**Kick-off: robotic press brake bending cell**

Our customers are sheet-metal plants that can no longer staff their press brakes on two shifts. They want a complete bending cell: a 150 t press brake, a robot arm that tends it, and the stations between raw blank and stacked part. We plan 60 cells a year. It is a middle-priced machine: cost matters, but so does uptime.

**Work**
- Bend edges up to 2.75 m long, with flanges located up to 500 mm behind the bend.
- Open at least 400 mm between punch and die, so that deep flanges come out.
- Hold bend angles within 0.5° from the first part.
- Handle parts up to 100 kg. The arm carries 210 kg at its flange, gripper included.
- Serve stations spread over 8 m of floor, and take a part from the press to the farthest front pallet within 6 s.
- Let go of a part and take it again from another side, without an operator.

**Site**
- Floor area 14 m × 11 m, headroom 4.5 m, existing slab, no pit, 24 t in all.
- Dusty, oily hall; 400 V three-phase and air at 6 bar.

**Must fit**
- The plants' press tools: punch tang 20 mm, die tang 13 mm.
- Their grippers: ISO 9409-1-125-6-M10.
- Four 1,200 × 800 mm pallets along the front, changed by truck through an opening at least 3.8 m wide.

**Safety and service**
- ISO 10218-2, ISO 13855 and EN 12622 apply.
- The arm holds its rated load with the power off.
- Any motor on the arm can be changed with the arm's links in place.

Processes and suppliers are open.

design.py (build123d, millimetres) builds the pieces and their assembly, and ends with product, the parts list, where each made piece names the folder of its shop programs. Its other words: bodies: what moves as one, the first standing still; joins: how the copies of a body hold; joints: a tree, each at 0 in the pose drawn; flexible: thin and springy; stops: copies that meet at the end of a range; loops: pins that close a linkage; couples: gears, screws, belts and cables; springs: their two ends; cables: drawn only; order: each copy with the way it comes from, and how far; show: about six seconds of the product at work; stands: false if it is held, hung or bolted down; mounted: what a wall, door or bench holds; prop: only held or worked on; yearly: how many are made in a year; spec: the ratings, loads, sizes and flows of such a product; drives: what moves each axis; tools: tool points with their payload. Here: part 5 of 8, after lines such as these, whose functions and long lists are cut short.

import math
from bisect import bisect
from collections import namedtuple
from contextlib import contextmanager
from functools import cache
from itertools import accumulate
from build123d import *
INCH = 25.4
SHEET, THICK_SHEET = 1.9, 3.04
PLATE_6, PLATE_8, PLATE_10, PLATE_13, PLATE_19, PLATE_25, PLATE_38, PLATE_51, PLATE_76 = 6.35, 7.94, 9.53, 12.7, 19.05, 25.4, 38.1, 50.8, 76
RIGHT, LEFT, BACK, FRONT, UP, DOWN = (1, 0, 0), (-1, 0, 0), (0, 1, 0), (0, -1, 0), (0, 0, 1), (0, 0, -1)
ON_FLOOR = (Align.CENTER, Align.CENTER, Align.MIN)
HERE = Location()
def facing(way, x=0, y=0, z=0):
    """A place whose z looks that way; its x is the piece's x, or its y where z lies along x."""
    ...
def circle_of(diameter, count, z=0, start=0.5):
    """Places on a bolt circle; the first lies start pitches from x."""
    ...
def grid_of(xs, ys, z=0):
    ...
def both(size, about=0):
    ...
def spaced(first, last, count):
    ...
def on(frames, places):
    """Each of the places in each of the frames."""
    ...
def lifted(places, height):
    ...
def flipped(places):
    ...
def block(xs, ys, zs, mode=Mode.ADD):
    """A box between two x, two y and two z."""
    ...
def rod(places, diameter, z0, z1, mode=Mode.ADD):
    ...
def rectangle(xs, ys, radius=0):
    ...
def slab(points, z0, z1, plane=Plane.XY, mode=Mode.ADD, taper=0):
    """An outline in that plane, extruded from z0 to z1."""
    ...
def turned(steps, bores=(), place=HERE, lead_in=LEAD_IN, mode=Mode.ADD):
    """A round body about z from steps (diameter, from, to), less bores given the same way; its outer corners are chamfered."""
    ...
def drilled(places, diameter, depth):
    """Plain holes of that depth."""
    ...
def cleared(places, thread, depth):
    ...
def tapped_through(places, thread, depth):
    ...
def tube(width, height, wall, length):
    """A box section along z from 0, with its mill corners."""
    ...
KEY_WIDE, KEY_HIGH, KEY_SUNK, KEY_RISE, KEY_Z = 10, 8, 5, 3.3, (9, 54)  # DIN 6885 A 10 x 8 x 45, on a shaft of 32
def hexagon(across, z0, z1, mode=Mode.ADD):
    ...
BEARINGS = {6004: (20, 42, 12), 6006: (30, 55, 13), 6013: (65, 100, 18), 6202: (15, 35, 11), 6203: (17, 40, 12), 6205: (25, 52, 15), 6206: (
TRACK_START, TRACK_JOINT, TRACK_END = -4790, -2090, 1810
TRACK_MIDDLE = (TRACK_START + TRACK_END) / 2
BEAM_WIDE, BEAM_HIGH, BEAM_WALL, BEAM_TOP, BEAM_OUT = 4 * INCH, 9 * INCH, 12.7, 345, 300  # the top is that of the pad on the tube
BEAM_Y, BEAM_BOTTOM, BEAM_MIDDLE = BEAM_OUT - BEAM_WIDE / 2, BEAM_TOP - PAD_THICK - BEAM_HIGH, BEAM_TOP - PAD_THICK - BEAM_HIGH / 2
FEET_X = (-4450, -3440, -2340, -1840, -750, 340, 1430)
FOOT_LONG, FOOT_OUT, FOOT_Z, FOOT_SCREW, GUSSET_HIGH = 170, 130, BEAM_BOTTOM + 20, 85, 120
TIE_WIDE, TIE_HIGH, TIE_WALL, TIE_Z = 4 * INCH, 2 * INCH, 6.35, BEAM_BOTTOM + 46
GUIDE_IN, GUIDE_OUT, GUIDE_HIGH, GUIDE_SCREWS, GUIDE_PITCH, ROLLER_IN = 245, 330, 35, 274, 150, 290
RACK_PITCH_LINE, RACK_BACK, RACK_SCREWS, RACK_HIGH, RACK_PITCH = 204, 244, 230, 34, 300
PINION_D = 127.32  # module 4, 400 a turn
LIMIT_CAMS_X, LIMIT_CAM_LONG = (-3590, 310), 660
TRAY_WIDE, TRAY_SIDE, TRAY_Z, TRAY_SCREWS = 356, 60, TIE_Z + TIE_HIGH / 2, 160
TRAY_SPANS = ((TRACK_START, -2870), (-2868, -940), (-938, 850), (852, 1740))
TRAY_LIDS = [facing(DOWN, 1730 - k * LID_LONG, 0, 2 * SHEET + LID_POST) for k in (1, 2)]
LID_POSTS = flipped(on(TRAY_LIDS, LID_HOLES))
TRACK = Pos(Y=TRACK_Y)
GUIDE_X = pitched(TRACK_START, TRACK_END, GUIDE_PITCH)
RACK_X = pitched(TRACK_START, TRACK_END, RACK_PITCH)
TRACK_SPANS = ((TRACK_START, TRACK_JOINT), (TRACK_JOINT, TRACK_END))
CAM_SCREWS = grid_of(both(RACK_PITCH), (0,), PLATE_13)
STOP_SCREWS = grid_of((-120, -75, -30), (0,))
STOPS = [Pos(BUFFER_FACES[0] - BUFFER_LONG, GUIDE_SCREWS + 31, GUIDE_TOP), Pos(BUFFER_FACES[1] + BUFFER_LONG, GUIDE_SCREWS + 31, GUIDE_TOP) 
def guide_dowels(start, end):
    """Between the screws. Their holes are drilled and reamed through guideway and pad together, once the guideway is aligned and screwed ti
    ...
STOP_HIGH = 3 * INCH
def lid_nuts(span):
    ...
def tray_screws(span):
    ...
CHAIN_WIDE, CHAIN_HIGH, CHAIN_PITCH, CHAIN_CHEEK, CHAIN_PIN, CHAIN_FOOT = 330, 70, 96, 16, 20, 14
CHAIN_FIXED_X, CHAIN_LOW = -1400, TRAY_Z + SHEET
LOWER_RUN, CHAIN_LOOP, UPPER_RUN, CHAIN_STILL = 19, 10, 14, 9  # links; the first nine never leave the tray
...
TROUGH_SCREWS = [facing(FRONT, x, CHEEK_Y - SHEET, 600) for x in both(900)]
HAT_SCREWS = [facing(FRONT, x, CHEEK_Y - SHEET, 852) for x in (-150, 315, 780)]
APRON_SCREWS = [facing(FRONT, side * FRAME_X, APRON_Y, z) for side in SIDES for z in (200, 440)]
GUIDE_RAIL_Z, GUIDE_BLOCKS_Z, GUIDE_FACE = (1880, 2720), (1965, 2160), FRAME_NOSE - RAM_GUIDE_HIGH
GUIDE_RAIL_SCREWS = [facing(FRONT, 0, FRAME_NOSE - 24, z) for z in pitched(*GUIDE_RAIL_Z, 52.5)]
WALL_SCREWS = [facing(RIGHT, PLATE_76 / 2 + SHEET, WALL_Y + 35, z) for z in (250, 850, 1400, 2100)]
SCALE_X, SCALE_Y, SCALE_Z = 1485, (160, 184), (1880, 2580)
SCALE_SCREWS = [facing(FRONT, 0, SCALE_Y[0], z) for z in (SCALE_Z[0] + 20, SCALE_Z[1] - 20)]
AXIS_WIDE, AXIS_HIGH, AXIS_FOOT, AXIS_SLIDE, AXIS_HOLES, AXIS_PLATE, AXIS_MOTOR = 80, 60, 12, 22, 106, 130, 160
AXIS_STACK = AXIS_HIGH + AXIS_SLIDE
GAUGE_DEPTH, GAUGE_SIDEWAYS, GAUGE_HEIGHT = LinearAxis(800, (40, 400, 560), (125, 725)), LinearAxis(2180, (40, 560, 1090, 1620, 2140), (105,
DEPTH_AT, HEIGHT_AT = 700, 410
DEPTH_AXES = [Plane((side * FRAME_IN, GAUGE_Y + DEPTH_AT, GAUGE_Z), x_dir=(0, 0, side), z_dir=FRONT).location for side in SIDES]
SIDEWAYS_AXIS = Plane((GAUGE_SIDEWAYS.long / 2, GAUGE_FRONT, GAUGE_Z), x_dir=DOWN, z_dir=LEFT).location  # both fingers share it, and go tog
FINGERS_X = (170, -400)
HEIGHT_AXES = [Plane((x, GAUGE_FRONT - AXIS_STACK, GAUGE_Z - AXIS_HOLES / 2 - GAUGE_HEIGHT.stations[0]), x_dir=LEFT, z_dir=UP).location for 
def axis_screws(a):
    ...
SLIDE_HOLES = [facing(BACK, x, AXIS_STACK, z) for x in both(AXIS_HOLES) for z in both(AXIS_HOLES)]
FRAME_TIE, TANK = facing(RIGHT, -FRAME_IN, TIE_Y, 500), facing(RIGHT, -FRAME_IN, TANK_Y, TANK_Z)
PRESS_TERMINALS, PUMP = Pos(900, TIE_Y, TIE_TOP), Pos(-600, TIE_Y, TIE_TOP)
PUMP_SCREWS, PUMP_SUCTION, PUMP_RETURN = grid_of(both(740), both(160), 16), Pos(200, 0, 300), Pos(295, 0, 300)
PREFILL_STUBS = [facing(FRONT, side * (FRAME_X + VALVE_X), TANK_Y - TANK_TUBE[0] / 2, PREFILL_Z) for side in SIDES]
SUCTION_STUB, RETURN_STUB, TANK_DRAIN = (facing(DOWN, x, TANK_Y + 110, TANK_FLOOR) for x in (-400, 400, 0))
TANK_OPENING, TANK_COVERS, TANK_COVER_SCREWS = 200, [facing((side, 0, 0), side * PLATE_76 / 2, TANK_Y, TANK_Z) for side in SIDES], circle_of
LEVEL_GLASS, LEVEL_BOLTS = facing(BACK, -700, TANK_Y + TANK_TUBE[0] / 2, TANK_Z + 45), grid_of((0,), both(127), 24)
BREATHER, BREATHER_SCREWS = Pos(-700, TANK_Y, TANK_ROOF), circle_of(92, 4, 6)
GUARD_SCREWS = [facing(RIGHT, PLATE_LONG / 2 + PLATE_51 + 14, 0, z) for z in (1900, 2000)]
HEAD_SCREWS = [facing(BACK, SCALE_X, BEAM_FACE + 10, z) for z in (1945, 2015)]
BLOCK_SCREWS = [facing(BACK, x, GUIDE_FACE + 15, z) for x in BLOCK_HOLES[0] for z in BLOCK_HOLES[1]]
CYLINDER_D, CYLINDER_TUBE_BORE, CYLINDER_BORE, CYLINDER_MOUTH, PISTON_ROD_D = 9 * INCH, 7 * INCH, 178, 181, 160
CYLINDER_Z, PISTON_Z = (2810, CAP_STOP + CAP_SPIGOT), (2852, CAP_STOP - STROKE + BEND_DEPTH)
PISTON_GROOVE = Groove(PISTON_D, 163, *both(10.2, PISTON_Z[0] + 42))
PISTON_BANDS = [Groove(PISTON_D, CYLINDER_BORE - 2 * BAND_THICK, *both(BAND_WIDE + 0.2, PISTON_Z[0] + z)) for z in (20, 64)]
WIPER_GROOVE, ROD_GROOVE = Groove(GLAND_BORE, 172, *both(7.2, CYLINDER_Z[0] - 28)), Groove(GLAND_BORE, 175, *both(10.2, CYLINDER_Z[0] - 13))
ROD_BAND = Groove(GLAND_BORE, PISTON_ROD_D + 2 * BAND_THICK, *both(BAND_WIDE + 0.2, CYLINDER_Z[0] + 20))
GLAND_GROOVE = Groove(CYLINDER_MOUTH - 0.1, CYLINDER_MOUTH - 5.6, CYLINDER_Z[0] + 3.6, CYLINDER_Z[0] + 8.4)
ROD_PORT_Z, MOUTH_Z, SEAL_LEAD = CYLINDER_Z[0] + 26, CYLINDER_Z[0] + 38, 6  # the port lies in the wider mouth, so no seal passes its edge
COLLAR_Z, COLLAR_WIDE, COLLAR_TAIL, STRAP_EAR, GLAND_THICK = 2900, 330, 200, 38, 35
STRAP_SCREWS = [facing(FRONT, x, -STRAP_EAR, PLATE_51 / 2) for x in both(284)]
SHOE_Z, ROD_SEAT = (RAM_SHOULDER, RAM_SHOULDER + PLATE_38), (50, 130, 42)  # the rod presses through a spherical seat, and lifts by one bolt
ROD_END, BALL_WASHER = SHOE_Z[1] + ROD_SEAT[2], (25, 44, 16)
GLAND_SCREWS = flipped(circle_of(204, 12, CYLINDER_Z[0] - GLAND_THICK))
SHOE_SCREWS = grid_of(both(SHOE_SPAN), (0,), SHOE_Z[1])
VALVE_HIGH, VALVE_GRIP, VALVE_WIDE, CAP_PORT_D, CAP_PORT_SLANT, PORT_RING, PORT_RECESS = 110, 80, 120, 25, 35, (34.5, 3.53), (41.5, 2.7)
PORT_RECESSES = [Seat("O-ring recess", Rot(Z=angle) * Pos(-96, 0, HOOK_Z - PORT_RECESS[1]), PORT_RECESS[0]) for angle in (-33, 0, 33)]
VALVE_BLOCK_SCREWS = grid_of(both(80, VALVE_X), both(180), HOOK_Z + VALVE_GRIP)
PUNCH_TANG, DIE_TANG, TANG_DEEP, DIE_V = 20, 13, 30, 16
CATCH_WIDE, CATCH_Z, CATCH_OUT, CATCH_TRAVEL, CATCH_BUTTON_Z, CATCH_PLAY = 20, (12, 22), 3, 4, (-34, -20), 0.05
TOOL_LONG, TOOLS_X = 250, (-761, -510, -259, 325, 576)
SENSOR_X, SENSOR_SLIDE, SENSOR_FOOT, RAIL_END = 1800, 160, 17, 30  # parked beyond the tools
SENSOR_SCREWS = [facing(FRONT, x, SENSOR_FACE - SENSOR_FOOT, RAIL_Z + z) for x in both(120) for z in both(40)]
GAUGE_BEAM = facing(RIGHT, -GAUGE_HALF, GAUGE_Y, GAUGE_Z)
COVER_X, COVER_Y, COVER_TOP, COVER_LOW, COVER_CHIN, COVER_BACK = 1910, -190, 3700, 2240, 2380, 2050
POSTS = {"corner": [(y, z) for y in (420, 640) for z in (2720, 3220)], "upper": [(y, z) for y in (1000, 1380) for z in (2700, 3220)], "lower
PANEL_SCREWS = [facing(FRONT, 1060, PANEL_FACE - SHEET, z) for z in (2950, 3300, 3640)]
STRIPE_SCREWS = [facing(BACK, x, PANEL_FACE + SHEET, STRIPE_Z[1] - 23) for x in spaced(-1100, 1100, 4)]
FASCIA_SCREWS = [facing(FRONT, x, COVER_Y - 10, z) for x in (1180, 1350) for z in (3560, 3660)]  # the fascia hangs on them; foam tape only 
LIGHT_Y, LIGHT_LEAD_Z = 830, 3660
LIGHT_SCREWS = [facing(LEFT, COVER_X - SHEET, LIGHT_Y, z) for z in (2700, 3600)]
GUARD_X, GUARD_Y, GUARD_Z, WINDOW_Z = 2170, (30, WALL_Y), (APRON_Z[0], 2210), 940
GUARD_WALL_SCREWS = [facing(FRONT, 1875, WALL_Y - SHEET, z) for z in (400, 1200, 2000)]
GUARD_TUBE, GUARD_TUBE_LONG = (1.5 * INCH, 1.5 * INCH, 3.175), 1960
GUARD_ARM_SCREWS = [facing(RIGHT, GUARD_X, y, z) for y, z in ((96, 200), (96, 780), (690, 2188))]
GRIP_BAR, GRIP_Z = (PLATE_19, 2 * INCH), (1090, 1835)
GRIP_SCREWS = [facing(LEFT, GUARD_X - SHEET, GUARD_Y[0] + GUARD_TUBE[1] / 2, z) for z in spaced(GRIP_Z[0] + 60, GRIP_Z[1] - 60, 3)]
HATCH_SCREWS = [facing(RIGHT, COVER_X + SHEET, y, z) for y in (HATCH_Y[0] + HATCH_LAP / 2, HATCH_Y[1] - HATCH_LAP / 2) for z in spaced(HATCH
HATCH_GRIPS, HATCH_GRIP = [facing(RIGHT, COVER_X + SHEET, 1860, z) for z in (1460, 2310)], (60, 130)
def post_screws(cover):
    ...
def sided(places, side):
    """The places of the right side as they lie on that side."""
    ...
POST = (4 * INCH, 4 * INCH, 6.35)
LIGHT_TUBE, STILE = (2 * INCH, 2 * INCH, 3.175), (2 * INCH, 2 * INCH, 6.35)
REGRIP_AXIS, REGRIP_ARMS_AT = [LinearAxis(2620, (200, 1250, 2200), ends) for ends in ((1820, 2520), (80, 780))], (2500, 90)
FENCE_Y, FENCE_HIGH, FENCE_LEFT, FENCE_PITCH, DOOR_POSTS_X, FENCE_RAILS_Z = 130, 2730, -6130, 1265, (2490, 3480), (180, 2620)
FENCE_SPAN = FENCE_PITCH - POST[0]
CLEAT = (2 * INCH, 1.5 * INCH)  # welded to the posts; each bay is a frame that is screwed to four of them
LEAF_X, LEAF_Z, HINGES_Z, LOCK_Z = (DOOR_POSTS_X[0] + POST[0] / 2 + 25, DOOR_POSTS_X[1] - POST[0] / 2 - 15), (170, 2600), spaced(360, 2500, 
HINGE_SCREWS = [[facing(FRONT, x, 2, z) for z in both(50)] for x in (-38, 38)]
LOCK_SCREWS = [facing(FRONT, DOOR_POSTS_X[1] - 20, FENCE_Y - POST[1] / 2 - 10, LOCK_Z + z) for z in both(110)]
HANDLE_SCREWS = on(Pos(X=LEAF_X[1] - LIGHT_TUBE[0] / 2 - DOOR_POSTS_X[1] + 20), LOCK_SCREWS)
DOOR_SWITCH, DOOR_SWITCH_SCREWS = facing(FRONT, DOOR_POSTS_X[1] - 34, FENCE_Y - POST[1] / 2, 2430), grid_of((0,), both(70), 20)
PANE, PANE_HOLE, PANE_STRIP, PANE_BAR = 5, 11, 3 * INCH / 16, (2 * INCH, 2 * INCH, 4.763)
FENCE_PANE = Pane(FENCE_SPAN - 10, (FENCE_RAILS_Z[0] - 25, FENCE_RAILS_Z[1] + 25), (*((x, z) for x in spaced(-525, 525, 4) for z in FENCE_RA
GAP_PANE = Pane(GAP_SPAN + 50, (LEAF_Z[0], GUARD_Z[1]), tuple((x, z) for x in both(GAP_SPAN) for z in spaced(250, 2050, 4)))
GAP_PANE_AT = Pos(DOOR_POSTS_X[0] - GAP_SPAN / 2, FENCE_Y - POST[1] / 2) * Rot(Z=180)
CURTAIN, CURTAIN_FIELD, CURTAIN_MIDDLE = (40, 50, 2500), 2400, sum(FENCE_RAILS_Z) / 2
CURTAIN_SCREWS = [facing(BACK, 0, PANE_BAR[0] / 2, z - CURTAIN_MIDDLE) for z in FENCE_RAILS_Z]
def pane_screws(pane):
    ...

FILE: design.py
@cache
def make_pane_strip():
    face = GAP_PANE_AT.position.Y
    with BuildPart() as strip:
        block((GUARD_X, GUARD_X + 2 * INCH), (face, face + PANE_STRIP), (GUARD_Z[0], GUARD_Z[0] + GUARD_TUBE_LONG))
        tapped_through([place for place in on(GAP_PANE_AT, lifted(pane_screws(GAP_PANE), -PANE)) if place.position.X < GAP_PANE_AT.position.X], 6, PANE_STRIP)
    return strip.part


@cache
def make_door_switch():
    with BuildPart() as switch:
        slab(rectangle(both(46), both(96), 5), 0, 40)
        rod(DOOR_SWITCH_SCREWS, 11, 0, 20, Mode.SUBTRACT)
        cleared(DOOR_SWITCH_SCREWS, 6, 20)
    return switch.part


@cache
def make_stop_button():
    with BuildPart() as button:
        turned([(20, -25, 0), (30, 0, 18), (42, 18, 32)], lead_in=3)
    return button.part


# Rear doors of the press: two framed leaves as high as the guard door, with its hinges and locks, on a post between them
REAR_MIDDLE, REAR_SKIN = sum(LEAF_Z) / 2, 2.28
REAR_HINGES_Z, REAR_X, REAR_Y = spaced(485, 2285, 4), (POST[0] / 2 + 15, FRAME_X - 50.5), FRAME_BACK - STILE[1] / 2
REAR_POST = Pos(0, FRAME_BACK - POST[1] / 2, PLATE_13)
REAR_STILES = [Pos(x, REAR_Y, LEAF_Z[0]) for x in (REAR_X[1] - STILE[0] / 2, REAR_X[0] + STILE[0] / 2)]
REAR_HINGES = [Pos(FRAME_X - 38, FRAME_BACK + 10, z) * Rot(Z=180) for z in REAR_HINGES_Z]
REAR_LOCK = Pos(0, REAR_POST.position.Y, REAR_MIDDLE) * Rot(Z=180) * Pos(-DOOR_POSTS_X[1], -FENCE_Y, -LOCK_Z)
REAR_LEAVES = {"right": HERE, "left": Pos(Z=2 * REAR_MIDDLE) * Rot(Y=180)}  # the left leaf is the right one upside down
REAR_BUTTON = facing(BACK, 0, FRAME_BACK, 1150)


def rear_hinge_holes(heights):
    return [facing(BACK, 0, FRAME_BACK, z + screw.position.Z) for z in heights for screw in HINGE_SCREWS[0]]


@cache
def make_rear_post():
    with BuildPart() as post:
        tube(*POST, LEAF_Z[1] - PLATE_13)
        tapped_through(on(REAR_POST.inverse(), on(on(list(REAR_LEAVES.values()), REAR_LOCK), lifted(LOCK_SCREWS, -10))), 6, POST[2])
        tapped_through(REAR_POST.inverse() * REAR_BUTTON, 20, POST[2])
    return post.part


@cache
def make_rear_stile(index):
    holes = on(REAR_LOCK, lifted(HANDLE_SCREWS, -10)) if index else on(REAR_HINGES, lifted(HINGE_SCREWS[1], -8))
    with BuildPart() as stile:
        tube(*STILE, LEAF_Z[1] - LEAF_Z[0])
        tapped_through(on(REAR_STILES[index].inverse(), holes), 6, STILE[2])
    return stile.part


@cache
def make_rear_door():
    """The leaf's skin, on the inside of its frame."""
    with BuildPart() as skin:
        slab(rectangle((REAR_X[0] + 28, REAR_X[1] - 28), (LEAF_Z[0] + 25, LEAF_Z[1] - 25)), STILE[1] - FRAME_BACK, STILE[1] - FRAME_BACK + REAR_SKIN, SIDE)
    return skin.part


@cache
def make_pane(pane):
    with BuildPart() as sheet:
        slab(rectangle(both(pane.wide), pane.zs, 3), -PANE, 0, SIDE)
        drilled(pane_screws(pane), PANE_HOLE, PANE)
        for edge, deep, z, high in pane.notches:
            slab(rectangle(both(2 * deep, edge * pane.wide / 2), both(high, z), 6), -PANE, 0, SIDE, Mode.SUBTRACT)
    return sheet.part

@cache
def make_pane_bar(length, pane, upright=False):
    """A rail or mullion, tapped toward +x for the pane's screws."""
    spots = {z - sum(pane.zs) / 2 for x, z in pane.holes if x == 0} if upright else {x for x, _ in pane.holes if x}
    with BuildPart() as bar:
        tube(*PANE_BAR, length)
        tapped_through([facing(RIGHT, PANE_BAR[0] / 2, 0, length / 2 + z) for z in sorted(spots)], 6, PANE_BAR[2])
    return bar.part


@cache
def make_fence_rail():
    """Tapped toward -x for the cleats' screws."""
    with BuildPart() as rail:
        add(make_pane_bar(FENCE_SPAN, FENCE_PANE))
        tapped_through([facing(LEFT, -PANE_BAR[0] / 2, 0, z) for z in both(FENCE_SPAN - CLEAT[0], FENCE_SPAN / 2)], 6, PANE_BAR[2])
    return rail.part


@cache
def make_cleat():
    with BuildPart() as cleat:
        block(both(CLEAT[0]), both(CLEAT[1]), (0, PLATE_6))
        cleared(Pos(Z=PLATE_6), 6, PLATE_6)
    return cleat.part


@cache
def make_light_curtain():
    """Its window looks along x."""
    deep, wide, long = CURTAIN
    back = PANE_BAR[0] / 2
    with BuildPart() as curtain:
        slab(rectangle(both(deep), (back - wide, back), 5), *both(long))
        block((deep / 2 - 2, deep / 2), both(20), both(CURTAIN_FIELD), Mode.SUBTRACT)
        drilled(CURTAIN_SCREWS, 6, 9)
    return curtain.part


@cache
def make_pane_screw(length):
    with BuildPart() as screw:
        turned([(6, -length, 0), (18, 0, 2), (10.5, 2, 5)])
        hexagon(4, 2.5, 5, Mode.SUBTRACT)
    return screw.part


# Pallets, and the sheet that lies on them
PALLET, PALLET_HIGH = (800, 1200), 170
STACKS = [("Blank stack", 0, 0, 0), ("Blank stack", 1, 0, 0), ("Part stack", 2, 0, 280), ("Part stack", 2, 0, -300), ("Strip stack", 3, -150, 0), ("Strip stack", 3, 190, 0), ("Strip stack", 4, 0, 0)]
PALLETS = [Pos(x, -4650) for x in (-2800, -1770, -830)] + [Pos(240, -4560), Pos(2840, -2160)]


@cache
def make_pallet():
    with BuildPart() as pallet:
        block(both(PALLET[0]), both(PALLET[1]), (PALLET_HIGH - 28, PALLET_HIGH))
        with Locations(*grid_of((-350, 0, 350), (-527, 0, 527), 22)):
            Box(100, 145, PALLET_HIGH - 50, align=ON_FLOOR)
        with Locations(*grid_of((-350, 0, 350), (0,))):
            Box(100, PALLET[1], 22, align=ON_FLOOR)
    return pallet.part


@cache
def make_angle_stack():
    with BuildPart() as stack:
        slab([(-280, 0), (-215, 0), (-170, 130), (215, 0), (280, 0), (280, 35), (-205, 215)], *both(520), Plane.YZ)
    return stack.part


@cache
def make_sheet_stack(long, wide, high):
    with BuildPart() as stack:
        block(both(long), both(wide), (0, high))
    return stack.part


# ---------------------------------------------------------------- the plan: where each copy stands, what it moves with, and how it goes in
PLACES, BODIES, JOINS, JOINTS, COUPLES, STOPS_MET, DRIVES, MOUNTED, ORDER = {}, {"floor": []}, [], [], [], [], [], [], []
BENCHES, SOCKETS = [ORDER], {}


def spot(place):
    return [round(v, 3) + 0 for v in place.position]


def heading(place, way=UP):
    return [round(v, 6) + 0 for v in (place * Pos(way)).position - place.position]


def copy_of(name, place, link):
    PLACES.setdefault(name, []).append(place)
    BODIES.setdefault(link, []).append(f"{name}-{len(PLACES[name])}")
    return BODIES[link][-1]


def step(copies, way, travel):
    BENCHES[-1].append({"put": copies, "from": way, "travel": travel} if BENCHES[-1] else {"put": copies})


def join(copies, **joins):
    JOINS.extend([copy, other, kind] for kind, others in joins.items() for other in ([others] if isinstance(others, str) else others) for copy in ([copies] if isinstance(copies, str) else copies))


def put(name, places, link="floor", way=UP, travel=150, **joins):
    """Each copy comes from that way of its own place."""
    copies, ways = [], {}
    for place in on(places, HERE):
        copies.append(copy_of(name, place, link))
        ways.setdefault(tuple(heading(place, way)), []).append(copies[-1])
    for direction, together in ways.items():
        step(together, list(direction), travel)
    join(copies, **joins)
    return copies if isinstance(places, list) else copies[0]


def unit(way, travel, *parts):
    """The parts (name, place, link) of one bought unit; the way is that of the first part's place."""
    copies = [copy_of(*part) for part in parts]
    step(copies, heading(parts[0][1], way), travel)
    return copies


@contextmanager
def group(name, place=HERE, way=UP, travel=300):
    BENCHES.append([])
    yield
    ORDER.append({"group": name, "steps": BENCHES.pop()})
    step([f"@{name}"], heading(place, way), travel)


def screws(places, thread, length, link="floor", kind="Cap screw", sunk=0):
    put(f"{kind} M{thread}x{length}", places, link, UP, length + sunk + 5)


def single_screws(places, *size, **words):
    """One a step, where they stand on both sides of something."""
    for place in places:
        screws(place, *size, **words)


def buttons(places, thread, length, link="floor"):
    return screws(places, thread, length, link, "Button screw")


def clinch_nuts(places, sheet, link="floor", thread=6):
    put(f"Clinch nut M{thread}", places, link, UP, 8, press=sheet)


def fit_in_groove(name, place, holder, link="floor"):
    """A seal is stretched or folded into its groove, and sits tight on its floor."""
    BENCHES[-1].append({"put": [copy_of(name, place, link)], "in_place": "opened"})
    join(BODIES[link][-1], press=holder)


def fit_plugs(places, link):
    put("Drain plug", lifted(places, -3), link, UP, 15)


def fit_crush_cups(name, c, places, length, link, kind="Button screw"):
    cups = put(name, places, link, UP, 20)
    screws(lifted(places, c.floor), c.thread, length, link, kind, sunk=c.high)
    if c.cap:
        for cup, place in zip(cups, places):
            put("Buffer cap", place * Pos(Z=c.high - c.cap), link, UP, 2 * c.cap, glue=cup)


def fit_harness_clamp(place, post, long, wall, link, path):
    """The clamp comes in with its posts, along that path, and is screwed on through the wall."""
    ends = on(place, lifted(CLAMP_FEET, long))
    with group(f"{link} clamp"):
        put("Harness clamp", place, link)
        put(post, ends, link, UP, 20)
    BENCHES[-1][-1] = {"put": BENCHES[-1][-1]["put"], "path": [heading(place, move) for move in path]}
    screws(lifted(ends, wall), 6, 30, link)


def fit_earth(place, link="floor"):
    put("Earth lug", place, link, UP, 10)
    buttons(place * Pos(Z=1.5), 8, 16, link)


def fit_cups(name, places, through, link="floor"):
    put(name, places, link, UP, through + STEM_OUT + 5)
    put("Nut M16", flipped(lifted(places, -through)), link, UP, STEM_OUT + 5)


def fit_ejector(place, link="floor"):
    put("Ejector", place, link, UP, 20)
    buttons(on(place, EJECTOR_SCREWS), 6, 16, link)


def bearing(number, place, way, travel, inner, outer):
    """Inner and outer: the link of each ring, and the copy that it is pressed to."""
    rings = unit(way, travel, (f"Bearing {number} inner ring", place, inner[0]), (f"Bearing {number} outer ring", place, outer[0]))
    for ring, (_, seat) in zip(rings, (inner, outer)):
        join(ring, press=seat or [])
    return rings


def joint(kind, name, fixed, moves, place, span=None, **words):
    JOINTS.append({"name": name, "type": kind, "on": fixed, "moves": moves, "at": spot(place), "axis": heading(place), **({"range": [round(v, 2) for v in span]} if span else {}), **words})


def spindle(name, fixed, place):
    joint("hinge", name, fixed, name, place)


def couple(follows, drive, between, **words):
    COUPLES.append({"follows": follows, "drive": drive, "between": between, **words})


def ends(name, low, high):
    """The two copies that meet at each end of a joint's range."""
    span = next(j for j in JOINTS if j["name"] == name)["range"]
    STOPS_MET.extend({"joint": name, "at": at, "between": list(pair)} for at, pair in zip(span, (low, high)))


def drive(name, by, rated, peak, speed, **words):
    DRIVES.append({"joint": name, "by": list(by), "rated": rated, "peak": peak, "speed": speed, "brake": True, **words})


def build_motor(m, axis, place, link, key_angle=0):
    """Returns its stator, its rotor and its shaft."""
    rotor_link, (housing_end, shield_end, brake_end) = f"{axis} rotor", motor_levels(m)
    at, length = lambda z: place * Pos(Z=z), 200 + m.long
    drive_end = put(f"{m.name} flange", place, link)
    put(f"{m.name} seal", at(BEARINGS[m.front][2] - m.flange - SPIGOT + 2), link, UP, 30, press=drive_end)
    with group(f"{axis} shaft", place, DOWN, 120):
        shaft = put(f"{m.name} shaft", place * Rot(Z=key_angle), rotor_link)
        _, front_ring = bearing(m.front, at(-m.flange - SPIGOT), UP, 110, (rotor_link, shaft), (link, None))
        join(front_ring, glue=drive_end)
    put(f"{m.name} retainer", place, link, DOWN, length)
    buttons(on(place, retainer_screws(m, SHEET)), 4, 10, link)
    rotor = put(f"{m.name} rotor", at(rotor_span(m)[0]), rotor_link, DOWN, length, glue=shaft)
    _, rear_ring = bearing(m.rear, at(housing_end + SPIGOT - BEARINGS[m.rear][2]), DOWN, 110, (rotor_link, shaft), (link, None))
    with group(f"{axis} stator", place, DOWN, length):
        housing = put(f"{m.name} housing", place, link)
        stator = put(f"{m.name} stator", place, link, UP, m.long, press=housing)
        put("Stator screw", place * stator_key(m), link, UP, 20)
        put("Motor socket", on(place, motor_sockets(m)), link, UP, 15)
    put(f"{m.name} shield", place, link, DOWN, 110, press=rear_ring)
    _, disc = unit(DOWN, 80, (f"{m.name} brake", at(shield_end), link), (f"{m.name} brake disc", at(shield_end), rotor_link))
    join(disc, press=shaft)
    screws(on(place, flipped(circle_of(m.brake - 12, 3, brake_end))), 4, 50, link)
    put("Resolver rotor", at(resolver_z(m)), rotor_link, DOWN, 30, glue=shaft)
    with group(f"{axis} motor cap", place, DOWN, m.cap + 10):
        cap = put(f"{m.name} cap", place, link)
        put("Resolver stator", at(resolver_z(m)), link, UP, m.cap, glue=cap)
    put(f"{m.name} tie screw", on(place, flipped(circle_of(m.ties, 4, shield_end - CAP_FLANGE))), link, UP, tie_length(m) + 5)
    if m is LARGE:
        put("Key", place * Rot(Z=key_angle), rotor_link, RIGHT, KEY_SUNK + 2, press=shaft)
    spindle(rotor_link, link, place)
    SOCKETS[axis] = [[(link, socket * Pos(x, 0, 17)) for x in (95, 42)] for socket in on(place, motor_sockets(m))]
    return stator, rotor, shaft


def bolt_motor(m, place, link):
    screws(on(place, flipped(circle_of(m.bolts, 4, -m.flange))), m.thread, 40, link)


def fit_reducer(r, place, way, case_link, carrier_link, input_link, carrier_place=None):
    """Returns its case, its carrier and its input shaft."""
    name = f"{r.name} reducer"
    return unit(way, 330, (f"{name} case", place, case_link), (f"{name} carrier", carrier_place or place, carrier_link), (f"{name} input", place, input_link))


def bolt_case(r, place, length, link):
    screws(on(place, case_holes(r, r.thick)), r.thread, length, link)


def bolt_through_carrier(r, place, length, link):
    screws(on(place, flipped(circle_of(r.out, r.out_count, carrier_seat(r)))), r.out_thread, length, link)


def fit_linear_axis(name, piece, a, place, at, fixed, moves, thrust, speed):
    """A bought ball screw axis, screwed down; returns where its slide stands."""
    slide = place * Pos(Z=at)
    parts = unit(BACK, 120, (f"{piece} body", place, fixed), (f"{piece} slide", slide, moves))
    single_screws(on(place, axis_screws(a)), 8, 30, fixed, sunk=AXIS_STACK * (a is GAUGE_DEPTH))
    if not any(j["moves"] == moves for j in JOINTS):
        joint("slide", name, fixed, moves, slide, [end - at for end in a.ends])
        ends(name, parts, parts)
        drive(name, parts, thrust, 2 * thrust, speed)
    return slide


def fit_on_slides(name, place, slides, link, way=BACK, turn=0):
    """The piece is welded to a plate for each slide, and then screwed on."""
    with group(f"{link} weldment", slides[0], way, 200):
        piece = put(name, place, link)
        put("Slide plate", on(slides, Rot(Y=turn)), link, FRONT, 40, weld=piece)
    screws(on(slides, lifted(SLIDE_HOLES, PLATE_13)), 8, 30, link)


def fit_casing(name, c, place, link, bosses, thread, length, kind="Cap screw"):
    with group(f"{name} floor", place):
        floor = put(f"{name} floor", place, link)
        clinch_nuts(on(place, flipped(lifted(casing_screws(c), -SHEET - THICK_SHEET))), floor, link)
        if c is VALVE_BOX:
            clinch_nuts(on(place, flipped(BOX_NUTS)), floor, link, 5)
            clinch_nuts(on(place, flipped(lifted(BOX_EARTH, -THICK_SHEET))), floor, link, 8)
    screws(lifted(bosses, THICK_SHEET), thread, length, link, kind)
    if c is VALVE_BOX:
        put("Valve terminal", place * Pos(Z=THICK_SHEET), link)
        put("Motor terminals", place * Pos(Z=THICK_SHEET) * MOTOR_TERMINALS, link)
        buttons(on(place, lifted(BOX_NUTS, THICK_SHEET + 10)), 5, 16, link)
        fit_earth(place * BOX_EARTH, link)
    with group(f"{name} lid", place, UP, c.high + 10):
        lid = put(f"{name} lid", place * casing_lid_at(c), link)
        if c is ARM_BOX:
            put("Arm box side", place, link, BACK, 20, weld=lid)
        put("Hose grommet", on(place, casing_ports(c)), link, UP, 10)
    buttons(on(place, casing_screws(c)), 6, 12, link)


def fit_pane(name, pane, place, link="floor", way=BACK):
    put(name, place, link, way)
    put("Pane screw", on(place, pane_screws(pane)), link, UP, 20)


def fit_floor_plate(name, place):
    MOUNTED.append(put(name, place))
    return MOUNTED[-1]


def plan_press_frame():
    feet = put("Frame foot", [Pos(X=side * FRAME_X) for side in SIDES], travel=600)
    MOUNTED.extend(feet)  # claws and anchors hold them to the floor; these are left out, as under the duct, the plinth and the plates
    frames = [put("Side frame", Pos(X=side * FRAME_X), weld=foot) for side, foot in zip(SIDES, feet)]
    put("Frame tie", FRAME_TIE, way=RIGHT, travel=1200, weld=feet)
    put("Junction box", PRESS_TERMINALS)
    screws(on(PRESS_TERMINALS, JUNCTION_SCREWS), 8, 20)
    fit_earth(PRESS_TERMINALS * EARTH_POINT)
    tank = put("Oil tank", TANK, way=BACK, travel=800, weld=frames)
    put("Prefill stub", [*PREFILL_STUBS, SUCTION_STUB], weld=tank)
    put("Return stub", RETURN_STUB, weld=tank)
    beam = put("Lower beam", HERE, way=UP, travel=400, weld=feet + frames)
    put("Scale bow", [Pos(X=side * SCALE_X) for side in SIDES], way=BACK, weld=beam)
    put("Front plate", HERE, way=UP, travel=1000)
    screws(BEAM_BOLTS, 20, 80)
    put("Pump set", PUMP, travel=450)
    single_screws(on(PUMP, PUMP_SCREWS), 12, 40)
    put("Breather", BREATHER)
    screws(on(BREATHER, BREATHER_SCREWS), 8, 20)
    put("Drain plug", TANK_DRAIN, travel=15)
    put("Level glass", LEVEL_GLASS, travel=30)
    put("Banjo bolt", on(LEVEL_GLASS, LEVEL_BOLTS), travel=45)
    cylinders, places = [], [Pos(X=side * FRAME_X) for side in SIDES]
    for side, place, frame, cover in zip(SIDES, places, frames, TANK_COVERS):
        handed_place = place * Rot(Z=90 - 90 * side)
        put("Tank cover", place * cover, travel=30)
        screws(on(place * cover, TANK_COVER_SCREWS), 10, 25)
        unit((side, 0, 0), 150, ("Guide rail", place, "floor"), *(("Guide block", place * Pos(Z=z), "ram") for z in GUIDE_BLOCKS_Z))
        covered = lambda hole: hole.position.Z < GUIDE_BLOCKS_Z[1] + 90
        screws(on(place, [hole for hole in GUIDE_RAIL_SCREWS if not covered(hole)]), 12, 50)
        screws(on(place, [hole for hole in GUIDE_RAIL_SCREWS if covered(hole)]), 12, 50)
        ORDER[-1]["aside"] = {copy: [0, 0, STROKE - BEND_DEPTH - 2] for copy in BODIES["ram"][-2:]}
        put("Glass scale", Pos(X=side * SCALE_X), way=(side, 0, 0), travel=60)
        screws(on(Pos(X=side * SCALE_X), SCALE_SCREWS), 8, 40)
        collar = place * Pos(Z=COLLAR_Z)
        put("Cylinder collar", collar, way=FRONT, travel=400, weld=frame)
        with group(f"cylinder {side}", way=FRONT):
            barrel = put("Cylinder barrel", handed_place)
            cap = put("Cylinder cap", handed_place, weld=barrel)
            with group(f"piston {side}", way=DOWN, travel=200):
                piston = put("Piston rod", place, "ram")
                for name, groove in (("Piston seal", PISTON_GROOVE), *(("Piston guide ring", band) for band in PISTON_BANDS)):
                    fit_in_groove(name, place * Pos(Z=groove.low + 0.1), piston, "ram")
            with group(f"gland {side}", way=DOWN, travel=600):
                gland = put("Cylinder gland", place)
                for name, groove in (("Rod seal", ROD_GROOVE), ("Rod wiper", WIPER_GROOVE), ("Rod guide ring", ROD_BAND)):
                    fit_in_groove(name, place * Pos(Z=groove.low + 0.1), gland)
                fit_in_groove("Gland O-ring", place * Pos(Z=(GLAND_GROOVE.low + GLAND_GROOVE.high) / 2), gland)
            single_screws(on(place, GLAND_SCREWS), 16, 65)
            put("Rod seat", place * Pos(Z=SHOE_Z[1]), "ram", DOWN, 30)  # its two rings are drawn as one, and so are the washer's
            put("Rod shoe", place, "ram", DOWN, 30)
            put("Ball washer", place * Pos(Z=RAM_SHOULDER - BALL_WASHER[2]), "ram", DOWN, 30)
            screws(place * facing(DOWN, z=RAM_SHOULDER - BALL_WASHER[2]), 24, 130, "ram", "Hex bolt")
        put("Cylinder hanger", handed_place, way=RIGHT)
        screws(on(handed_place, HANGER_CAP_SCREWS + HANGER_HOOK_SCREWS), 16, 40)
        put("Cylinder strap", collar, way=FRONT)
        single_screws(on(collar, STRAP_SCREWS), 16, 65)
        put("Port elbow", place * facing((-side, 0, 0), -side * CYLINDER_D / 2, 0, ROD_PORT_Z), travel=25)
        put("Port O-ring", [handed_place * recess.place * Pos(Z=PORT_RECESS[1] / 2) for recess in PORT_RECESSES], travel=20)
        put("Valve block", handed_place)
        screws(on(handed_place, VALVE_BLOCK_SCREWS), 16, 110, sunk=VALVE_HIGH - VALVE_GRIP)
        cylinders.append((barrel, cap, gland, piston))
    with group("ram"):
        ram = put("Ram", HERE, "ram")
        put("Guide pad", places, "ram", BACK, weld=ram)
        put("Ram end", [HERE, Rot(Z=180)], "ram", RIGHT, weld=ram)
    ORDER[-1] = {"put": ["@ram"], "path": [[0, 0, -40], [0, -400, 0]]}
    single_screws(on(places, SHOE_SCREWS), 16, 65, "ram")
    for side, place in zip(SIDES, places):
        put("Guide shim", [place * facing(BACK, 0, GUIDE_FACE - GUIDE_SHIM, z) for z in GUIDE_BLOCKS_Z], "ram", (side, 0, 0))
    single_screws(on(on(places, [Pos(Z=z) for z in GUIDE_BLOCKS_Z]), BLOCK_SCREWS), 12, 40, "ram")
    for side in SIDES:
        put("Scale head", Pos(X=side * SCALE_X), "ram", (side, 0, 0), 80)
        screws(sided(HEAD_SCREWS, side), 6, 20, "ram")
    barrel, cap, gland, piston = cylinders[0]
    joint("slide", "ram", "floor", "ram", Pos(FRAME_X, 0, PISTON_Z[0]), (-BEND_DEPTH, STROKE - BEND_DEPTH))
    ends("ram", (piston, gland), (piston, cap))
    drive("ram", (barrel, piston), 1500000, 1500000, 200)
    return frames, feet


def plan_gauge():
    slides = [fit_linear_axis("gauge depth", "Depth axis", GAUGE_DEPTH, place, DEPTH_AT, "floor", "gauge beam", 3000, 500) for place in DEPTH_AXES]
    fit_on_slides("Gauge beam", GAUGE_BEAM, slides, "gauge beam", RIGHT)
    hands, (low, high) = {hand: SIDEWAYS_AXIS.position.X - x for hand, x in zip(("right", "left"), FINGERS_X)}, GAUGE_SIDEWAYS.ends
    rail, right, left = unit(BACK, 120, ("Sideways axis body", SIDEWAYS_AXIS, "gauge beam"), *(("Sideways axis slide", SIDEWAYS_AXIS * Pos(Z=at), f"{hand} gauge slide") for hand, at in hands.items()))
    single_screws(on(SIDEWAYS_AXIS, axis_screws(GAUGE_SIDEWAYS)), 8, 20, "gauge beam")
    for hand, other, span, away, slide, met in (("right", "left", (low, high - AXIS_PLATE), high, right, ((rail, right), (right, left))),
                                                ("left", "right", (low + AXIS_PLATE, high), low, left, ((right, left), (rail, left)))):
        name = f"{hand} gauge sideways"
        joint("slide", name, "gauge beam", f"{hand} gauge slide", SIDEWAYS_AXIS * Pos(Z=hands[hand]), [end - hands[hand] for end in span], after={f"{other} gauge sideways": away - hands[other]})
        ends(name, *met)
        drive(name, (rail, slide), 1000, 2000, 1000)
    for hand, upright in zip(hands, HEIGHT_AXES):
        slide = fit_linear_axis(f"{hand} gauge height", "Height axis", GAUGE_HEIGHT, upright, HEIGHT_AT, f"{hand} gauge slide", f"{hand} finger", 1000, 300)
        fit_on_slides("Gauge finger", slide, [slide], f"{hand} finger", UP, 90)


def plan_tooling():
    upper = put("Upper clamp", HERE, "ram", FRONT)
    screws(flipped(grid_of(CLAMP_SCREWS_X, (0,), UPPER_CLAMP_Z + TANG_DEEP + 15)), 12, 90, "ram")
    lower = put("Lower clamp", HERE, way=FRONT)
    screws(grid_of(CLAMP_SCREWS_X, (0,), LOWER_CLAMP_Z - 45), 12, 50, sunk=45)
    put("Die", grid_of(TOOLS_X, (0,), LOWER_CLAMP_Z), travel=40, clamp=lower)
    for k, place in enumerate(grid_of(TOOLS_X, (0,), UPPER_CLAMP_Z), 1):
        link = f"punch catch {k}"
        punch, catch = unit(RIGHT, BEND_LENGTH / 2 - place.position.X + 10, ("Punch", place, "ram"), ("Punch catch", place, link))
        join(punch, clamp=upper)
        joint("slide", link, "ram", link, place * facing(BACK, TOOL_LONG / 2), (0, CATCH_TRAVEL))
        ends(link, (catch, punch), (catch, punch))
    for turn in (HERE, Rot(Z=180)):
        put("Laser guard", turn, "ram", RIGHT)
        screws(on(turn, GUARD_SCREWS), 10, 35, "ram")
    parked = Pos(X=SENSOR_X)
    parts = unit(FRONT, 150, ("Sensor rail", HERE, "floor"), ("Sensor slide", parked, "angle sensor"))
    screws(RAIL_SCREWS, 8, 30, sunk=10)
    put("Angle sensor", parked, "angle sensor", FRONT)
    screws(on(parked, SENSOR_SCREWS), 8, 30, "angle sensor")
    joint("slide", "angle sensor", "floor", "angle sensor", facing(RIGHT, SENSOR_X, CHEEK_Y - 13, RAIL_Z), both(RAIL_X[1] - RAIL_X[0] - 2 * RAIL_END - SENSOR_SLIDE, sum(RAIL_X) / 2 - SENSOR_X))
    ends("angle sensor", parts, parts)
    drive("angle sensor", parts, 80, 200, 1000)


def plan_covers(frames, feet):
    with group("front panel", way=FRONT):
        panel = put("Front panel", HERE)
        clinch_nuts(flipped(lifted(PANEL_SCREWS + sided(PANEL_SCREWS, -1), -2 * SHEET)), panel)
        put("Edge bar", HERE, way=FRONT)
        buttons(STRIPE_SCREWS, 6, 8)
    corners, guards = [], []
    for hand, side, frame, foot in zip(("Right", "Left"), SIDES, frames, feet):
        out = (side, 0, 0)
        put("Cover post", lifted(sided([place for cover in POSTS for place in post_screws(cover)], side), -SHEET), travel=60, weld=frame)
        for place in lifted(sided(GUARD_ARM_SCREWS, side), -SHEET):
            put("Guard arm", place, travel=60, weld=frame if place.position.Z > FRAME_Z[0] else foot)
        with group(f"{hand} throat wall", way=out):
            wall = put(f"{hand} throat wall", HERE)
            clinch_nuts(flipped(lifted(sided(GUARD_WALL_SCREWS, side), -2 * SHEET)), wall)
        buttons(sided(on(Pos(X=FRAME_X), WALL_SCREWS), side), 8, 16)
        with group(f"{hand} corner", way=FRONT, travel=1100):
            corners.append(put(f"{hand} corner cover", HERE))
            put(f"{hand} cheek", HERE, way=BACK, weld=corners[-1])
            clinch_nuts(flipped(lifted(sided(FASCIA_SCREWS, side), -10 - SHEET)), corners[-1])
        buttons(sided(PANEL_SCREWS, side), 6, 12)
        with group(f"{hand} lower side", way=out, travel=200):
            cover = put(f"{hand} lower side cover", HERE)
            if side > 0:
                clinch_nuts(flipped(lifted(HATCH_SCREWS, -2 * SHEET)), cover)
                put("Hatch grip", HATCH_GRIPS, travel=30, press=put("Side hatch", HERE, way=out, travel=30))
                buttons(HATCH_SCREWS, 6, 12)
        with group(f"{hand} upper side", way=out, travel=200):
            put(f"{hand} upper side cover", HERE)
            put("Status light", Pos(side * COVER_X, LIGHT_Y) * Rot(Z=90 - 90 * side), way=RIGHT, travel=40)
            buttons(sided(LIGHT_SCREWS, side), 6, 12)
        buttons(sided([place for cover in POSTS for place in post_screws(cover)], side), 8, 16)
        with group(f"{hand} guard", way=out, travel=400):
            guards.append(put(f"{hand} side guard", HERE))
            put("Guard stile", Pos(side * (GUARD_X - SHEET - GUARD_TUBE[0] / 2), GUARD_Y[0] + GUARD_TUBE[1] / 2, GUARD_Z[0]) * Rot(Z=90 - 90 * side), way=LEFT, weld=guards[-1])
            put("Guard roof", Pos(X=side * (GUARD_X + COVER_X) / 2), weld=guards[-1])
            if side > 0:
                put("Pane strip", HERE, way=out, weld=guards[-1])
            put("Guard window", Pos(X=side * (GUARD_X - SHEET - 3)), way=(-side, 0, 0), travel=60, glue=guards[-1])
            put("Guard handle", Pos(X=side * (GUARD_X + GRIP_BAR[0] / 2)), way=out, travel=30)
            screws(sided(lifted(GRIP_SCREWS, GUARD_TUBE[2]), side), 6, 20, sunk=GUARD_TUBE[0])
        buttons(sided(GUARD_WALL_SCREWS, side), 6, 12)
        buttons(sided(GUARD_ARM_SCREWS, side), 8, 16)
    put("Fascia", HERE, way=FRONT, glue=corners)
    put("Pane screw", FASCIA_SCREWS + sided(FASCIA_SCREWS, -1), travel=25)
    for name, places, holes in (("Trough", TROUGHS, TROUGH_SCREWS), ("Chain cover", HERE, HAT_SCREWS), ("Trough end", HERE, STUB_SCREWS), ("Wing", HERE, WING_SCREWS)):
        put(name, places, way=RIGHT if name == "Wing" else FRONT, travel=820 if name == "Wing" else 60)
        buttons(on(places, holes), 8, 16)
    put("Apron", HERE, way=FRONT)
    buttons(APRON_SCREWS, 8, 16)
    put("Apron corner", HERE, way=RIGHT, travel=720, weld=guards[0])


def chain_link(k):
    return "floor" if k < CHAIN_STILL else "carriage" if k == len(CHAIN_PINS) - 1 else f"chain link {k}"

def plan_chain():
    links = [("Chain link", TRACK * pin, chain_link(k)) for k, pin in enumerate(CHAIN_PINS[:-1])]
    unit(UP, 750, ("Fixed chain end", TRACK * Pos(CHAIN_PINS[0].position), "floor"), *links, ("Moving chain end", TRACK * Pos(CHAIN_PINS[-1].position), "carriage"))
    ORDER[-1:] = [{"put": [copy], "in_place": "threaded"} for copy in ORDER[-1]["put"]]  # it comes clipped together and is laid in
    screws(on(TRACK, lifted(CHAIN_ANCHORS, CHAIN_FOOT)), 6, 20)
    screws(on(BASE, lifted(BRACKET_ANCHORS, CHAIN_FOOT)), 6, 20, "carriage")
    for k, bend in list(enumerate(chain_bends()))[CHAIN_STILL:-1]:
        joint("hinge", chain_link(k), chain_link(k - 1), chain_link(k), TRACK * CHAIN_PINS[k] * facing(FRONT), (-bend, 30 - bend), limp=True)


def plan_track():
    beams, pads = {}, {}
    for side, turn in ((1, TRACK), (-1, TRACK * Rot(Z=180))):
        for name, span in zip(("Short track beam", "Long track beam"), TRACK_SPANS):
            place, stations = turn * facing(RIGHT, min(side * x for x in span), BEAM_Y, BEAM_MIDDLE), [x for x in FEET_X if span[0] < x < span[1]]
            with group(f"{name} {side}", turn, BACK):
                beam = put(name, place)
                pads[side, span] = put(name.replace("beam", "pad"), turn * Pos(side * sum(span) / 2, 0, BEAM_TOP), weld=beam)
                for x in stations:
                    foot = put("Track foot", turn * Pos(side * x, BEAM_OUT, FOOT_Z), way=BACK, weld=beam)
                    put("Track gusset", [turn * facing(RIGHT, dx, BEAM_OUT, FOOT_Z + PLATE_25) for dx in both(FOOT_LONG - 40, side * x)], way=RIGHT, weld=[beam, foot])
                feet = [turn * Pos(side * x, BEAM_OUT + FOOT_SCREW) for x in stations]
                MOUNTED.extend(put("Levelling foot", feet, way=DOWN, travel=80))
                put("Nut M24", lifted(feet, FOOT_Z + PLATE_25), travel=70)
            beams.update({(side, x): beam for x in stations})
        splice = turn * facing(FRONT, side * TRACK_JOINT, BEAM_OUT - BEAM_WIDE, BEAM_MIDDLE)
        put("Splice plate", splice, travel=40)
        screws(on(splice, SPLICE_SCREWS), 8, 20)
    for x in FEET_X:
        put("Track tie", TRACK * facing(FRONT, x, BEAM_OUT - BEAM_WIDE, TIE_Z), way=BACK, travel=300, weld=[beams[side, x] for side in SIDES])
    for name, turn in (("Back guideway", HERE), ("Front guideway", Rot(Z=180))):
        place = TRACK * Pos(TRACK_MIDDLE, 0, BEAM_TOP) * turn
        put(name, place)
        screws(on(place, grid_of([x - TRACK_MIDDLE for x in GUIDE_X], (GUIDE_SCREWS,), GUIDE_HIGH - 17)), 16, 40)
    for (side, span), pad in pads.items():
        put("Guideway dowel", on(TRACK, grid_of(guide_dowels(*span), (side * GUIDE_SCREWS,), BEAM_TOP - 18)), travel=60, press=pad)
    rack = put("Rack", TRACK * Pos(Z=BEAM_TOP))
    screws(on(TRACK, grid_of(RACK_X, (RACK_SCREWS,), BEAM_TOP + RACK_HIGH - 11)), 10, 35)
    cams = on(TRACK, grid_of(LIMIT_CAMS_X, (-RACK_SCREWS,), BEAM_TOP))
    put("Limit cam", cams)
    buttons(on(cams, CAM_SCREWS), 10, 30)
    for name, span in zip(("First tray", "Second tray", "Third tray", "Last tray"), TRAY_SPANS):
        with group(name):
            tray_copy = put(name, TRACK * Pos(Z=TRAY_Z))
            if span[0] < CHAIN_FIXED_X < span[1]:
                clinch_nuts(on(TRACK, flipped(lifted(CHAIN_ANCHORS, -SHEET))), tray_copy)
            clinch_nuts(on(TRACK * Pos(Z=TRAY_Z - SHEET), flipped(lid_nuts(span))), tray_copy)
        buttons(on(TRACK * Pos(Z=TRAY_Z), tray_screws(span)), 6, 12)
    put("Lid post", on(TRACK * Pos(Z=TRAY_Z), LID_POSTS), travel=20)
    put("Tray lid", on(TRACK * Pos(Z=TRAY_Z), TRAY_LIDS), way=DOWN)
    buttons(on(TRACK * Pos(Z=TRAY_Z + SHEET), LID_POSTS), 6, 12)
    put("Junction box", TRACK * JUNCTION_BOX)
    screws(on(TRACK * JUNCTION_BOX, JUNCTION_SCREWS), 8, 20)
    fit_earth(TRACK * JUNCTION_BOX * EARTH_POINT)
    gearbox = BASE * GEARBOX
    with group("carriage", way=RIGHT, travel=TRACK_END - ROBOT_X + 1100):
        put("Carriage plate", BASE, "carriage")
        supports = put("Roller support", on(BASE, SUPPORTS), "carriage", DOWN, 60)
        screws(on(BASE, on(SUPPORTS, SUPPORT_SCREWS)), 16, 40, "carriage")
        with group("track drive", travel=200):
            _, output, gearbox_input = unit(UP, 0, ("Gearbox case", gearbox, "carriage"), ("Gearbox output", gearbox, "track pinion"), ("Gearbox input", gearbox * TRACK_MOTOR, "track rotor"))
            pinion = put("Track pinion", gearbox * Pos(Z=PINION_Z[0]), "track pinion", DOWN, 50, press=output)
            with group("track motor", gearbox * TRACK_MOTOR, DOWN, 80):
                stator, rotor, shaft = build_motor(LARGE, "track", gearbox * TRACK_MOTOR, "carriage")
            bolt_motor(LARGE, gearbox * TRACK_MOTOR, "carriage")
        screws(on(gearbox, GEARBOX_SCREWS), 12, 40, "carriage")
        put("Track sensor", BASE * LIMIT_SWITCH, "carriage", UP, 30)
        buttons(on(BASE * LIMIT_SWITCH, SWITCH_SCREWS), 6, 16, "carriage")
        put("Chain bracket", BASE, "carriage")
        screws(on(BASE, BRACKET_SCREWS), 10, 25, "carriage")
        fit_earth(BASE * CARRIAGE_EARTH, "carriage")
        put("Cable duct", BASE * DUCT, "carriage")
        buttons(on(BASE, DUCT_SCREWS), 8, 16, "carriage")
    plan_chain()
    put("Buffer stop", on(TRACK, STOPS))
    screws(on(TRACK, on(STOPS, lifted(STOP_SCREWS, STOP_HIGH))), 12, 90)
    buffers = put("Buffer", on(TRACK, on(STOPS, facing(RIGHT, z=STOP_HIGH / 2))), travel=20)
    put("End hood", TRACK * END_HOOD, way=RIGHT, travel=100)
    buttons(on(TRACK, END_HOOD_SCREWS), 8, 16)
    joint("slide", "track", "floor", "carriage", BASE * facing(RIGHT), TRACK_TRAVEL, after=DRAWN_BACK)
    ends("track", (supports[0], buffers[0]), (supports[2], buffers[1]))
    spindle("track pinion", "carriage", gearbox)
    couple("track pinion", "track", [pinion, rack], ratio=round(360 / math.pi / PINION_D, 4), unit=True)
    couple("track rotor", "track pinion", [gearbox_input, output], ratio=GEARBOX_RATIO, unit=True)
    drive("track", (stator, rotor), 6500, 12000, 2000)


def fit_cartridge(name, link, rings=()):
    """A cross shaft in its sleeve, on whose nose a bearing's ring may sit; returns its bevel gear and its pulley."""
    place, seats = WRIST * CARTRIDGES[name], (SLEEVE_NOSE, SLEEVE_END - 12)
    with group(f"{name} cartridge", place, UP, 140):
        sleeve = put("Bevel sleeve", place, "wrist", press=rings)
        put("Cross shaft seal", place * Pos(Z=CROSS_SEAL_Z), "wrist", UP, 40, press=sleeve)
        shaft = put("Cross shaft", place, link, DOWN)
        for z, way in zip(seats, (DOWN, UP)):
            bearing(6004, place * Pos(Z=z), way, 50, (link, shaft), ("wrist", sleeve))
        put("Bevel spacer", place * Pos(Z=BEVEL_BACK), link, DOWN, 30)
        for z in (SLEEVE_END, (SLEEVE_END + PULLEY_Z[0]) / 2):
            put("Bevel spacer", place * Pos(Z=z), link, UP, 35)
        bevel = put("Bevel gear", (SWING if rings else WRIST) * CARTRIDGES[name], link, DOWN, 30, press=shaft)
        pulley = put("Pulley", place, link, UP, 30, press=shaft)
    screws(on(place, circle_of(SLEEVE_BOLTS, 4, FORK_SEAT + 8)), 6, 20, "wrist")
    spindle(link, "swing" if rings else "wrist", place)
    return bevel, pulley


def plan_wrist_drive():
    """The fork on its reducer, with the three input gears behind it and the first bevel gears inside."""
    line, seat, pinions = FORE * along(0), FORE * along(A4_SEAT_X), {}
    fork = put("Wrist fork", WRIST, "wrist")
    neck_ring, _ = bearing(6006, FORE * along(wrist_x(NECK_BEARING_X) - 13), DOWN, 40, ("A5 tube", None), ("wrist", fork))
    put("Neck washer", WRIST * along(WRIST_BACK), "wrist", DOWN, 20)
    fit_plugs(on(WRIST, FORK_PLUGS), "wrist")
    fit_crush_cups("Wrist buffer", A5_BUFFER, on(WRIST, A5_STOPS), 12, "wrist")
    _, carrier, sleeve = fit_reducer(A4_REDUCER, seat, DOWN, "forearm", "wrist", "A4 input")
    bolt_through_carrier(A4_REDUCER, seat, 110, "wrist")
    case = put("Gear case", line, "forearm", DOWN, 120)
    put("Hose clamp", FORE * along(HOSE_CLAMP_X), "forearm", DOWN, 80, clamp=case)
    a5_tube = put("A5 tube", line, "A5 tube", DOWN, 260, press=neck_ring)
    bearing(6806, FORE * along(TUBE_BEARING_X), DOWN, 90, ("A5 tube", a5_tube), ("A4 input", sleeve))
    for axis, link in (("A4", "A4 input"), ("A5", "A5 tube"), ("A6", "A6 shaft")):
        hub = {"A4": sleeve, "A5": a5_tube}.get(axis) or put("A6 shaft", line, link, DOWN, 420)
        gear = put(f"{axis} gear", line * Rot(Z=SHAFT_ANGLES[axis]), link, DOWN, 80, press=hub)
        inner, _ = bearing(6004, FORE * shaft_line(axis, GEAR_ROOM_END), DOWN, 90, (f"{axis} rotor", None), ("forearm", case))
        pinions[axis] = put(f"{axis} pinion shaft", FORE * shaft_line(axis) * Rot(Z=180 / WRIST_PINION_TEETH), f"{axis} rotor", DOWN, 100, press=inner)
        spindle(link, "forearm" if axis == "A4" else "wrist", line)
        couple(f"{axis} rotor", link, [pinions[axis], gear], ratio=-WRIST_TEETH / WRIST_PINION_TEETH)
    rings = [bearing(6004, FORE * shaft_line(axis, PLATE_END - 12), DOWN, 70, (f"{axis} rotor", shaft), ("forearm", None))[1] for axis, shaft in pinions.items()]
    rings.append(bearing(6203, FORE * along(PLATE_END - 12), DOWN, 30, ("A6 shaft", hub), ("forearm", None))[1])
    with group("bearing plate", line, DOWN, 70):
        plate = put("Bearing plate", line, "forearm", press=rings)
        put("Dowel", on(line, lifted(CASE_DOWELS, -10)), "forearm", UP, 15, press=plate)
    put("Shaft seal", on(line, lifted(SHAFT_PLACES, EXTENSION_END)), "forearm", DOWN, 50, press=plate)
    fit_plugs(on(line, CASE_PLUGS), "forearm")
    for axis, shaft in pinions.items():
        coupling = put("Shaft coupling", FORE * shaft_line(axis, COUPLING_X[1]) * Rot(X=180), f"{axis} rotor", UP, 40, press=shaft)
        put("Drive shaft", FORE * shaft_line(axis), f"{axis} rotor", DOWN, 40, glue=coupling)  # its rear end slides, so the motor can be drawn off
    put("Tube spacer", WRIST * along(NECK_BEARING_X), "A5 tube", UP, 200)
    a5_bevel = put("Hollow bevel gear", WRIST * facing(LEFT, CROSS_X["A5"]) * HALF_TOOTH, "A5 tube", DOWN, 180, press=a5_tube)
    put("Shaft spacer", WRIST * facing(LEFT, CROSS_X["A6"] - BEVEL_BACK), "A6 shaft", DOWN, 120)
    a6_bevel = put("Bevel gear", WRIST * facing(LEFT, CROSS_X["A6"]) * HALF_TOOTH, "A6 shaft", DOWN, 120, press=hub)
    bearing(6202, WRIST * along(FORK_ROOT - 13), UP, 40, ("A6 shaft", hub), ("wrist", None))
    with group("neck cap", WRIST, RIGHT, 40):
        put("Neck cap", WRIST * along(FORK_ROOT), "wrist")
        put("Wave spring", WRIST * facing(LEFT, FORK_ROOT), "wrist", UP, 20)
    buttons(on(WRIST * along(FORK_ROOT), circle_of(NECK_CAP_BOLTS, 4, NECK_CAP_THICK)), 5, 16, "wrist")
    couple("A4 input", "A4", [sleeve, carrier], ratio=A4_REDUCER.ratio, unit=True)
    return a5_bevel, a6_bevel


def plan_hand(a5_bevel, a6_bevel):
    a5_seat, a6_seat = WRIST * A5_SEAT, SWING * A6_SEAT
    with group("hand", WRIST, RIGHT, 260):
        housing = put("Swing housing", SWING, "swing")
        fit_plugs(on(SWING, SWING_PLUGS), "swing")
        put("Swing seal", SWING * right_of(0, 0, SWING_SEAL_Z), "swing", UP, 40, press=housing)
        ring, _ = bearing(6013, WRIST * right_of(0, 0, SWING_SIDE - 18), UP, 40, ("wrist", None), ("swing", housing))
        with group("A6 reducer", a6_seat, UP, 150):
            _, carrier, shaft = fit_reducer(A6_REDUCER, a6_seat, UP, "swing", "tool", "A6 input", TOOL * Pos(Z=SWING_FACE - HAND))
            last_bevel = put("Bevel gear", SWING * along(0) * HALF_TOOTH, "A6 input", DOWN, 30, press=shaft)
        screws(on(a6_seat, case_holes(A6_REDUCER, A6_REDUCER.thick)[1:-1]), 6, 30, "swing")
        put("Torque arm", SWIVEL, "swing", UP, 40)
        screws(on(SWIVEL, TORQUE_ARM_SCREWS), 6, 30, "swing")
        with group("tool flange", TOOL, UP, 30):
            tool_flange = put("Tool flange", TOOL, "tool")
            put("Flange dowel", TOOL * CARRIER_DOWEL * Pos(Z=FLANGE_BACK - 8), "tool", DOWN, 15, press=tool_flange)
        screws(on(TOOL, circle_of(A6_REDUCER.out, A6_REDUCER.out_count, -FLANGE_RECESS)), 10, 35, "tool")
    middle_bevel, middle_pulley = fit_cartridge("A6 middle", "A6 middle", [ring])
    _, a5_carrier, a5_input = unit(DOWN, 100, ("A5 reducer case", a5_seat, "wrist"), ("A5 reducer carrier", SWING * A5_SEAT, "swing"), ("A5 reducer input", a5_seat, "A5 input"))
    screws(on(a5_seat, flipped(case_holes(A5_REDUCER))), 6, 25, "wrist")
    bolt_through_carrier(A5_REDUCER, SWING * A5_SEAT, 50, "swing")
    a5_pulley = put("Pulley", WRIST * left_of(0, 0), "A5 input", UP, 30, press=a5_input)
    for axis, bevel, shaft_link, pulley, pulley_link, side, idler in (("A5", a5_bevel, "A5 tube", a5_pulley, "A5 input", left_of, IDLERS["A5"]),
                                                                      ("A6", a6_bevel, "A6 shaft", middle_pulley, "A6 middle", right_of, IDLERS["A6"])):
        cross_bevel, cross_pulley = fit_cartridge(axis, f"{axis} cross")
        belt = put(f"{axis} belt", WRIST * side(0, 0), "wrist", UP, 30)
        put("Belt idler", WRIST * idler, "wrist", UP, 50)
        screws(WRIST * idler * Pos(Z=IDLER_SCREW), 8, 40, "wrist", sunk=13)
        put("Wrist cover", WRIST * side(0, 0, FORK_SIDE), "wrist", UP, 20)
        buttons(on(WRIST * side(0, 0, FORK_SIDE + COVER_THICK), COVER_SCREWS), 5, 16, "wrist")
        couple(f"{axis} cross", pulley_link, [cross_pulley, pulley], belt=belt)
        couple(shaft_link, f"{axis} cross", [bevel, cross_bevel], ratio=1)
    spindle("A5 input", "wrist", WRIST * left_of(0, 0))
    spindle("A6 input", "swing", a6_seat)
    # A4 carries the A5 tube and the A6 shaft round with the fork, and A5 the middle shaft; the controller adds these turns to their motors', and the couples leave them out
    couple("A5 input", "A5", [a5_input, a5_carrier], ratio=A5_REDUCER.ratio, unit=True)
    couple("A6 input", "A6", [shaft, carrier], ratio=A6_REDUCER.ratio, unit=True)
    couple("A6 middle", "A6 input", [middle_bevel, last_bevel], ratio=-1)


def plan_forearm():
    housing = put("Arm housing", FORE, "forearm")
    put("Elbow stop post", FORE * A3_STOP, "forearm", UP, A3_POST.sunk + 5, press=housing)
    _, carrier, sleeve = fit_reducer(A3_REDUCER, FORE * A3_SEAT, UP, "forearm", "lower arm", "A3 rotor", LOWER * right_of(LOWER_ARM, 0, ELBOW_FACE))
    bolt_case(A3_REDUCER, FORE * A3_SEAT, 50, "forearm")
    with group("A3 motor", FORE * A3_MOTOR, DOWN, 80):
        stator, rotor, shaft = build_motor(LARGE, "A3", FORE * A3_MOTOR, "forearm")
    bolt_motor(LARGE, FORE * A3_MOTOR, "forearm")
    couple("A3 rotor", "A3", [sleeve, carrier], ratio=A3_REDUCER.ratio, unit=True)
    drive("A3", (stator, rotor), 5000, 7000, 112)
    put("Arm extension", FORE * along(0), "forearm", UP, 40)
    screws(on(FORE * along(HOUSING_FRONT + TUBE_FLANGE_THICK), circle_of(TUBE_BOLTS, 12)), 10, 35, "forearm")
    with group("wrist drive", FORE, RIGHT, 850):
        bevels = plan_wrist_drive()
    bolt_case(A4_REDUCER, FORE * along(A4_SEAT_X), 200, "forearm")
    plan_hand(*bevels)
    for axis, rating, coupled in (("A4", (1100, 1400, 136), {}), ("A5", (1100, 1400, 130), {"with": "A4"}), ("A6", (700, 800, 206), {"with": "A5"})):
        with group(f"{axis} motor", FORE, LEFT, 100):
            stator, rotor, shaft = build_motor(SMALL, axis, FORE * wrist_motor(axis), "forearm")
            put("Shaft coupling", FORE * shaft_line(axis, COUPLING_X[0]), f"{axis} rotor", UP, 45, press=shaft)
        bolt_motor(SMALL, FORE * wrist_motor(axis), "forearm")
        drive(axis, (stator, rotor), *rating, **coupled)
    put("Hose guide", FORE, "forearm", UP, 60)
    screws(on(FORE, lifted(BRACKET_BOSSES, PLATE_6)), 8, 20, "forearm")
    fit_casing("Valve box", VALVE_BOX, FORE * VALVE_BOX_AT, "forearm", on(FORE, VALVE_BOSSES), 10, 25)
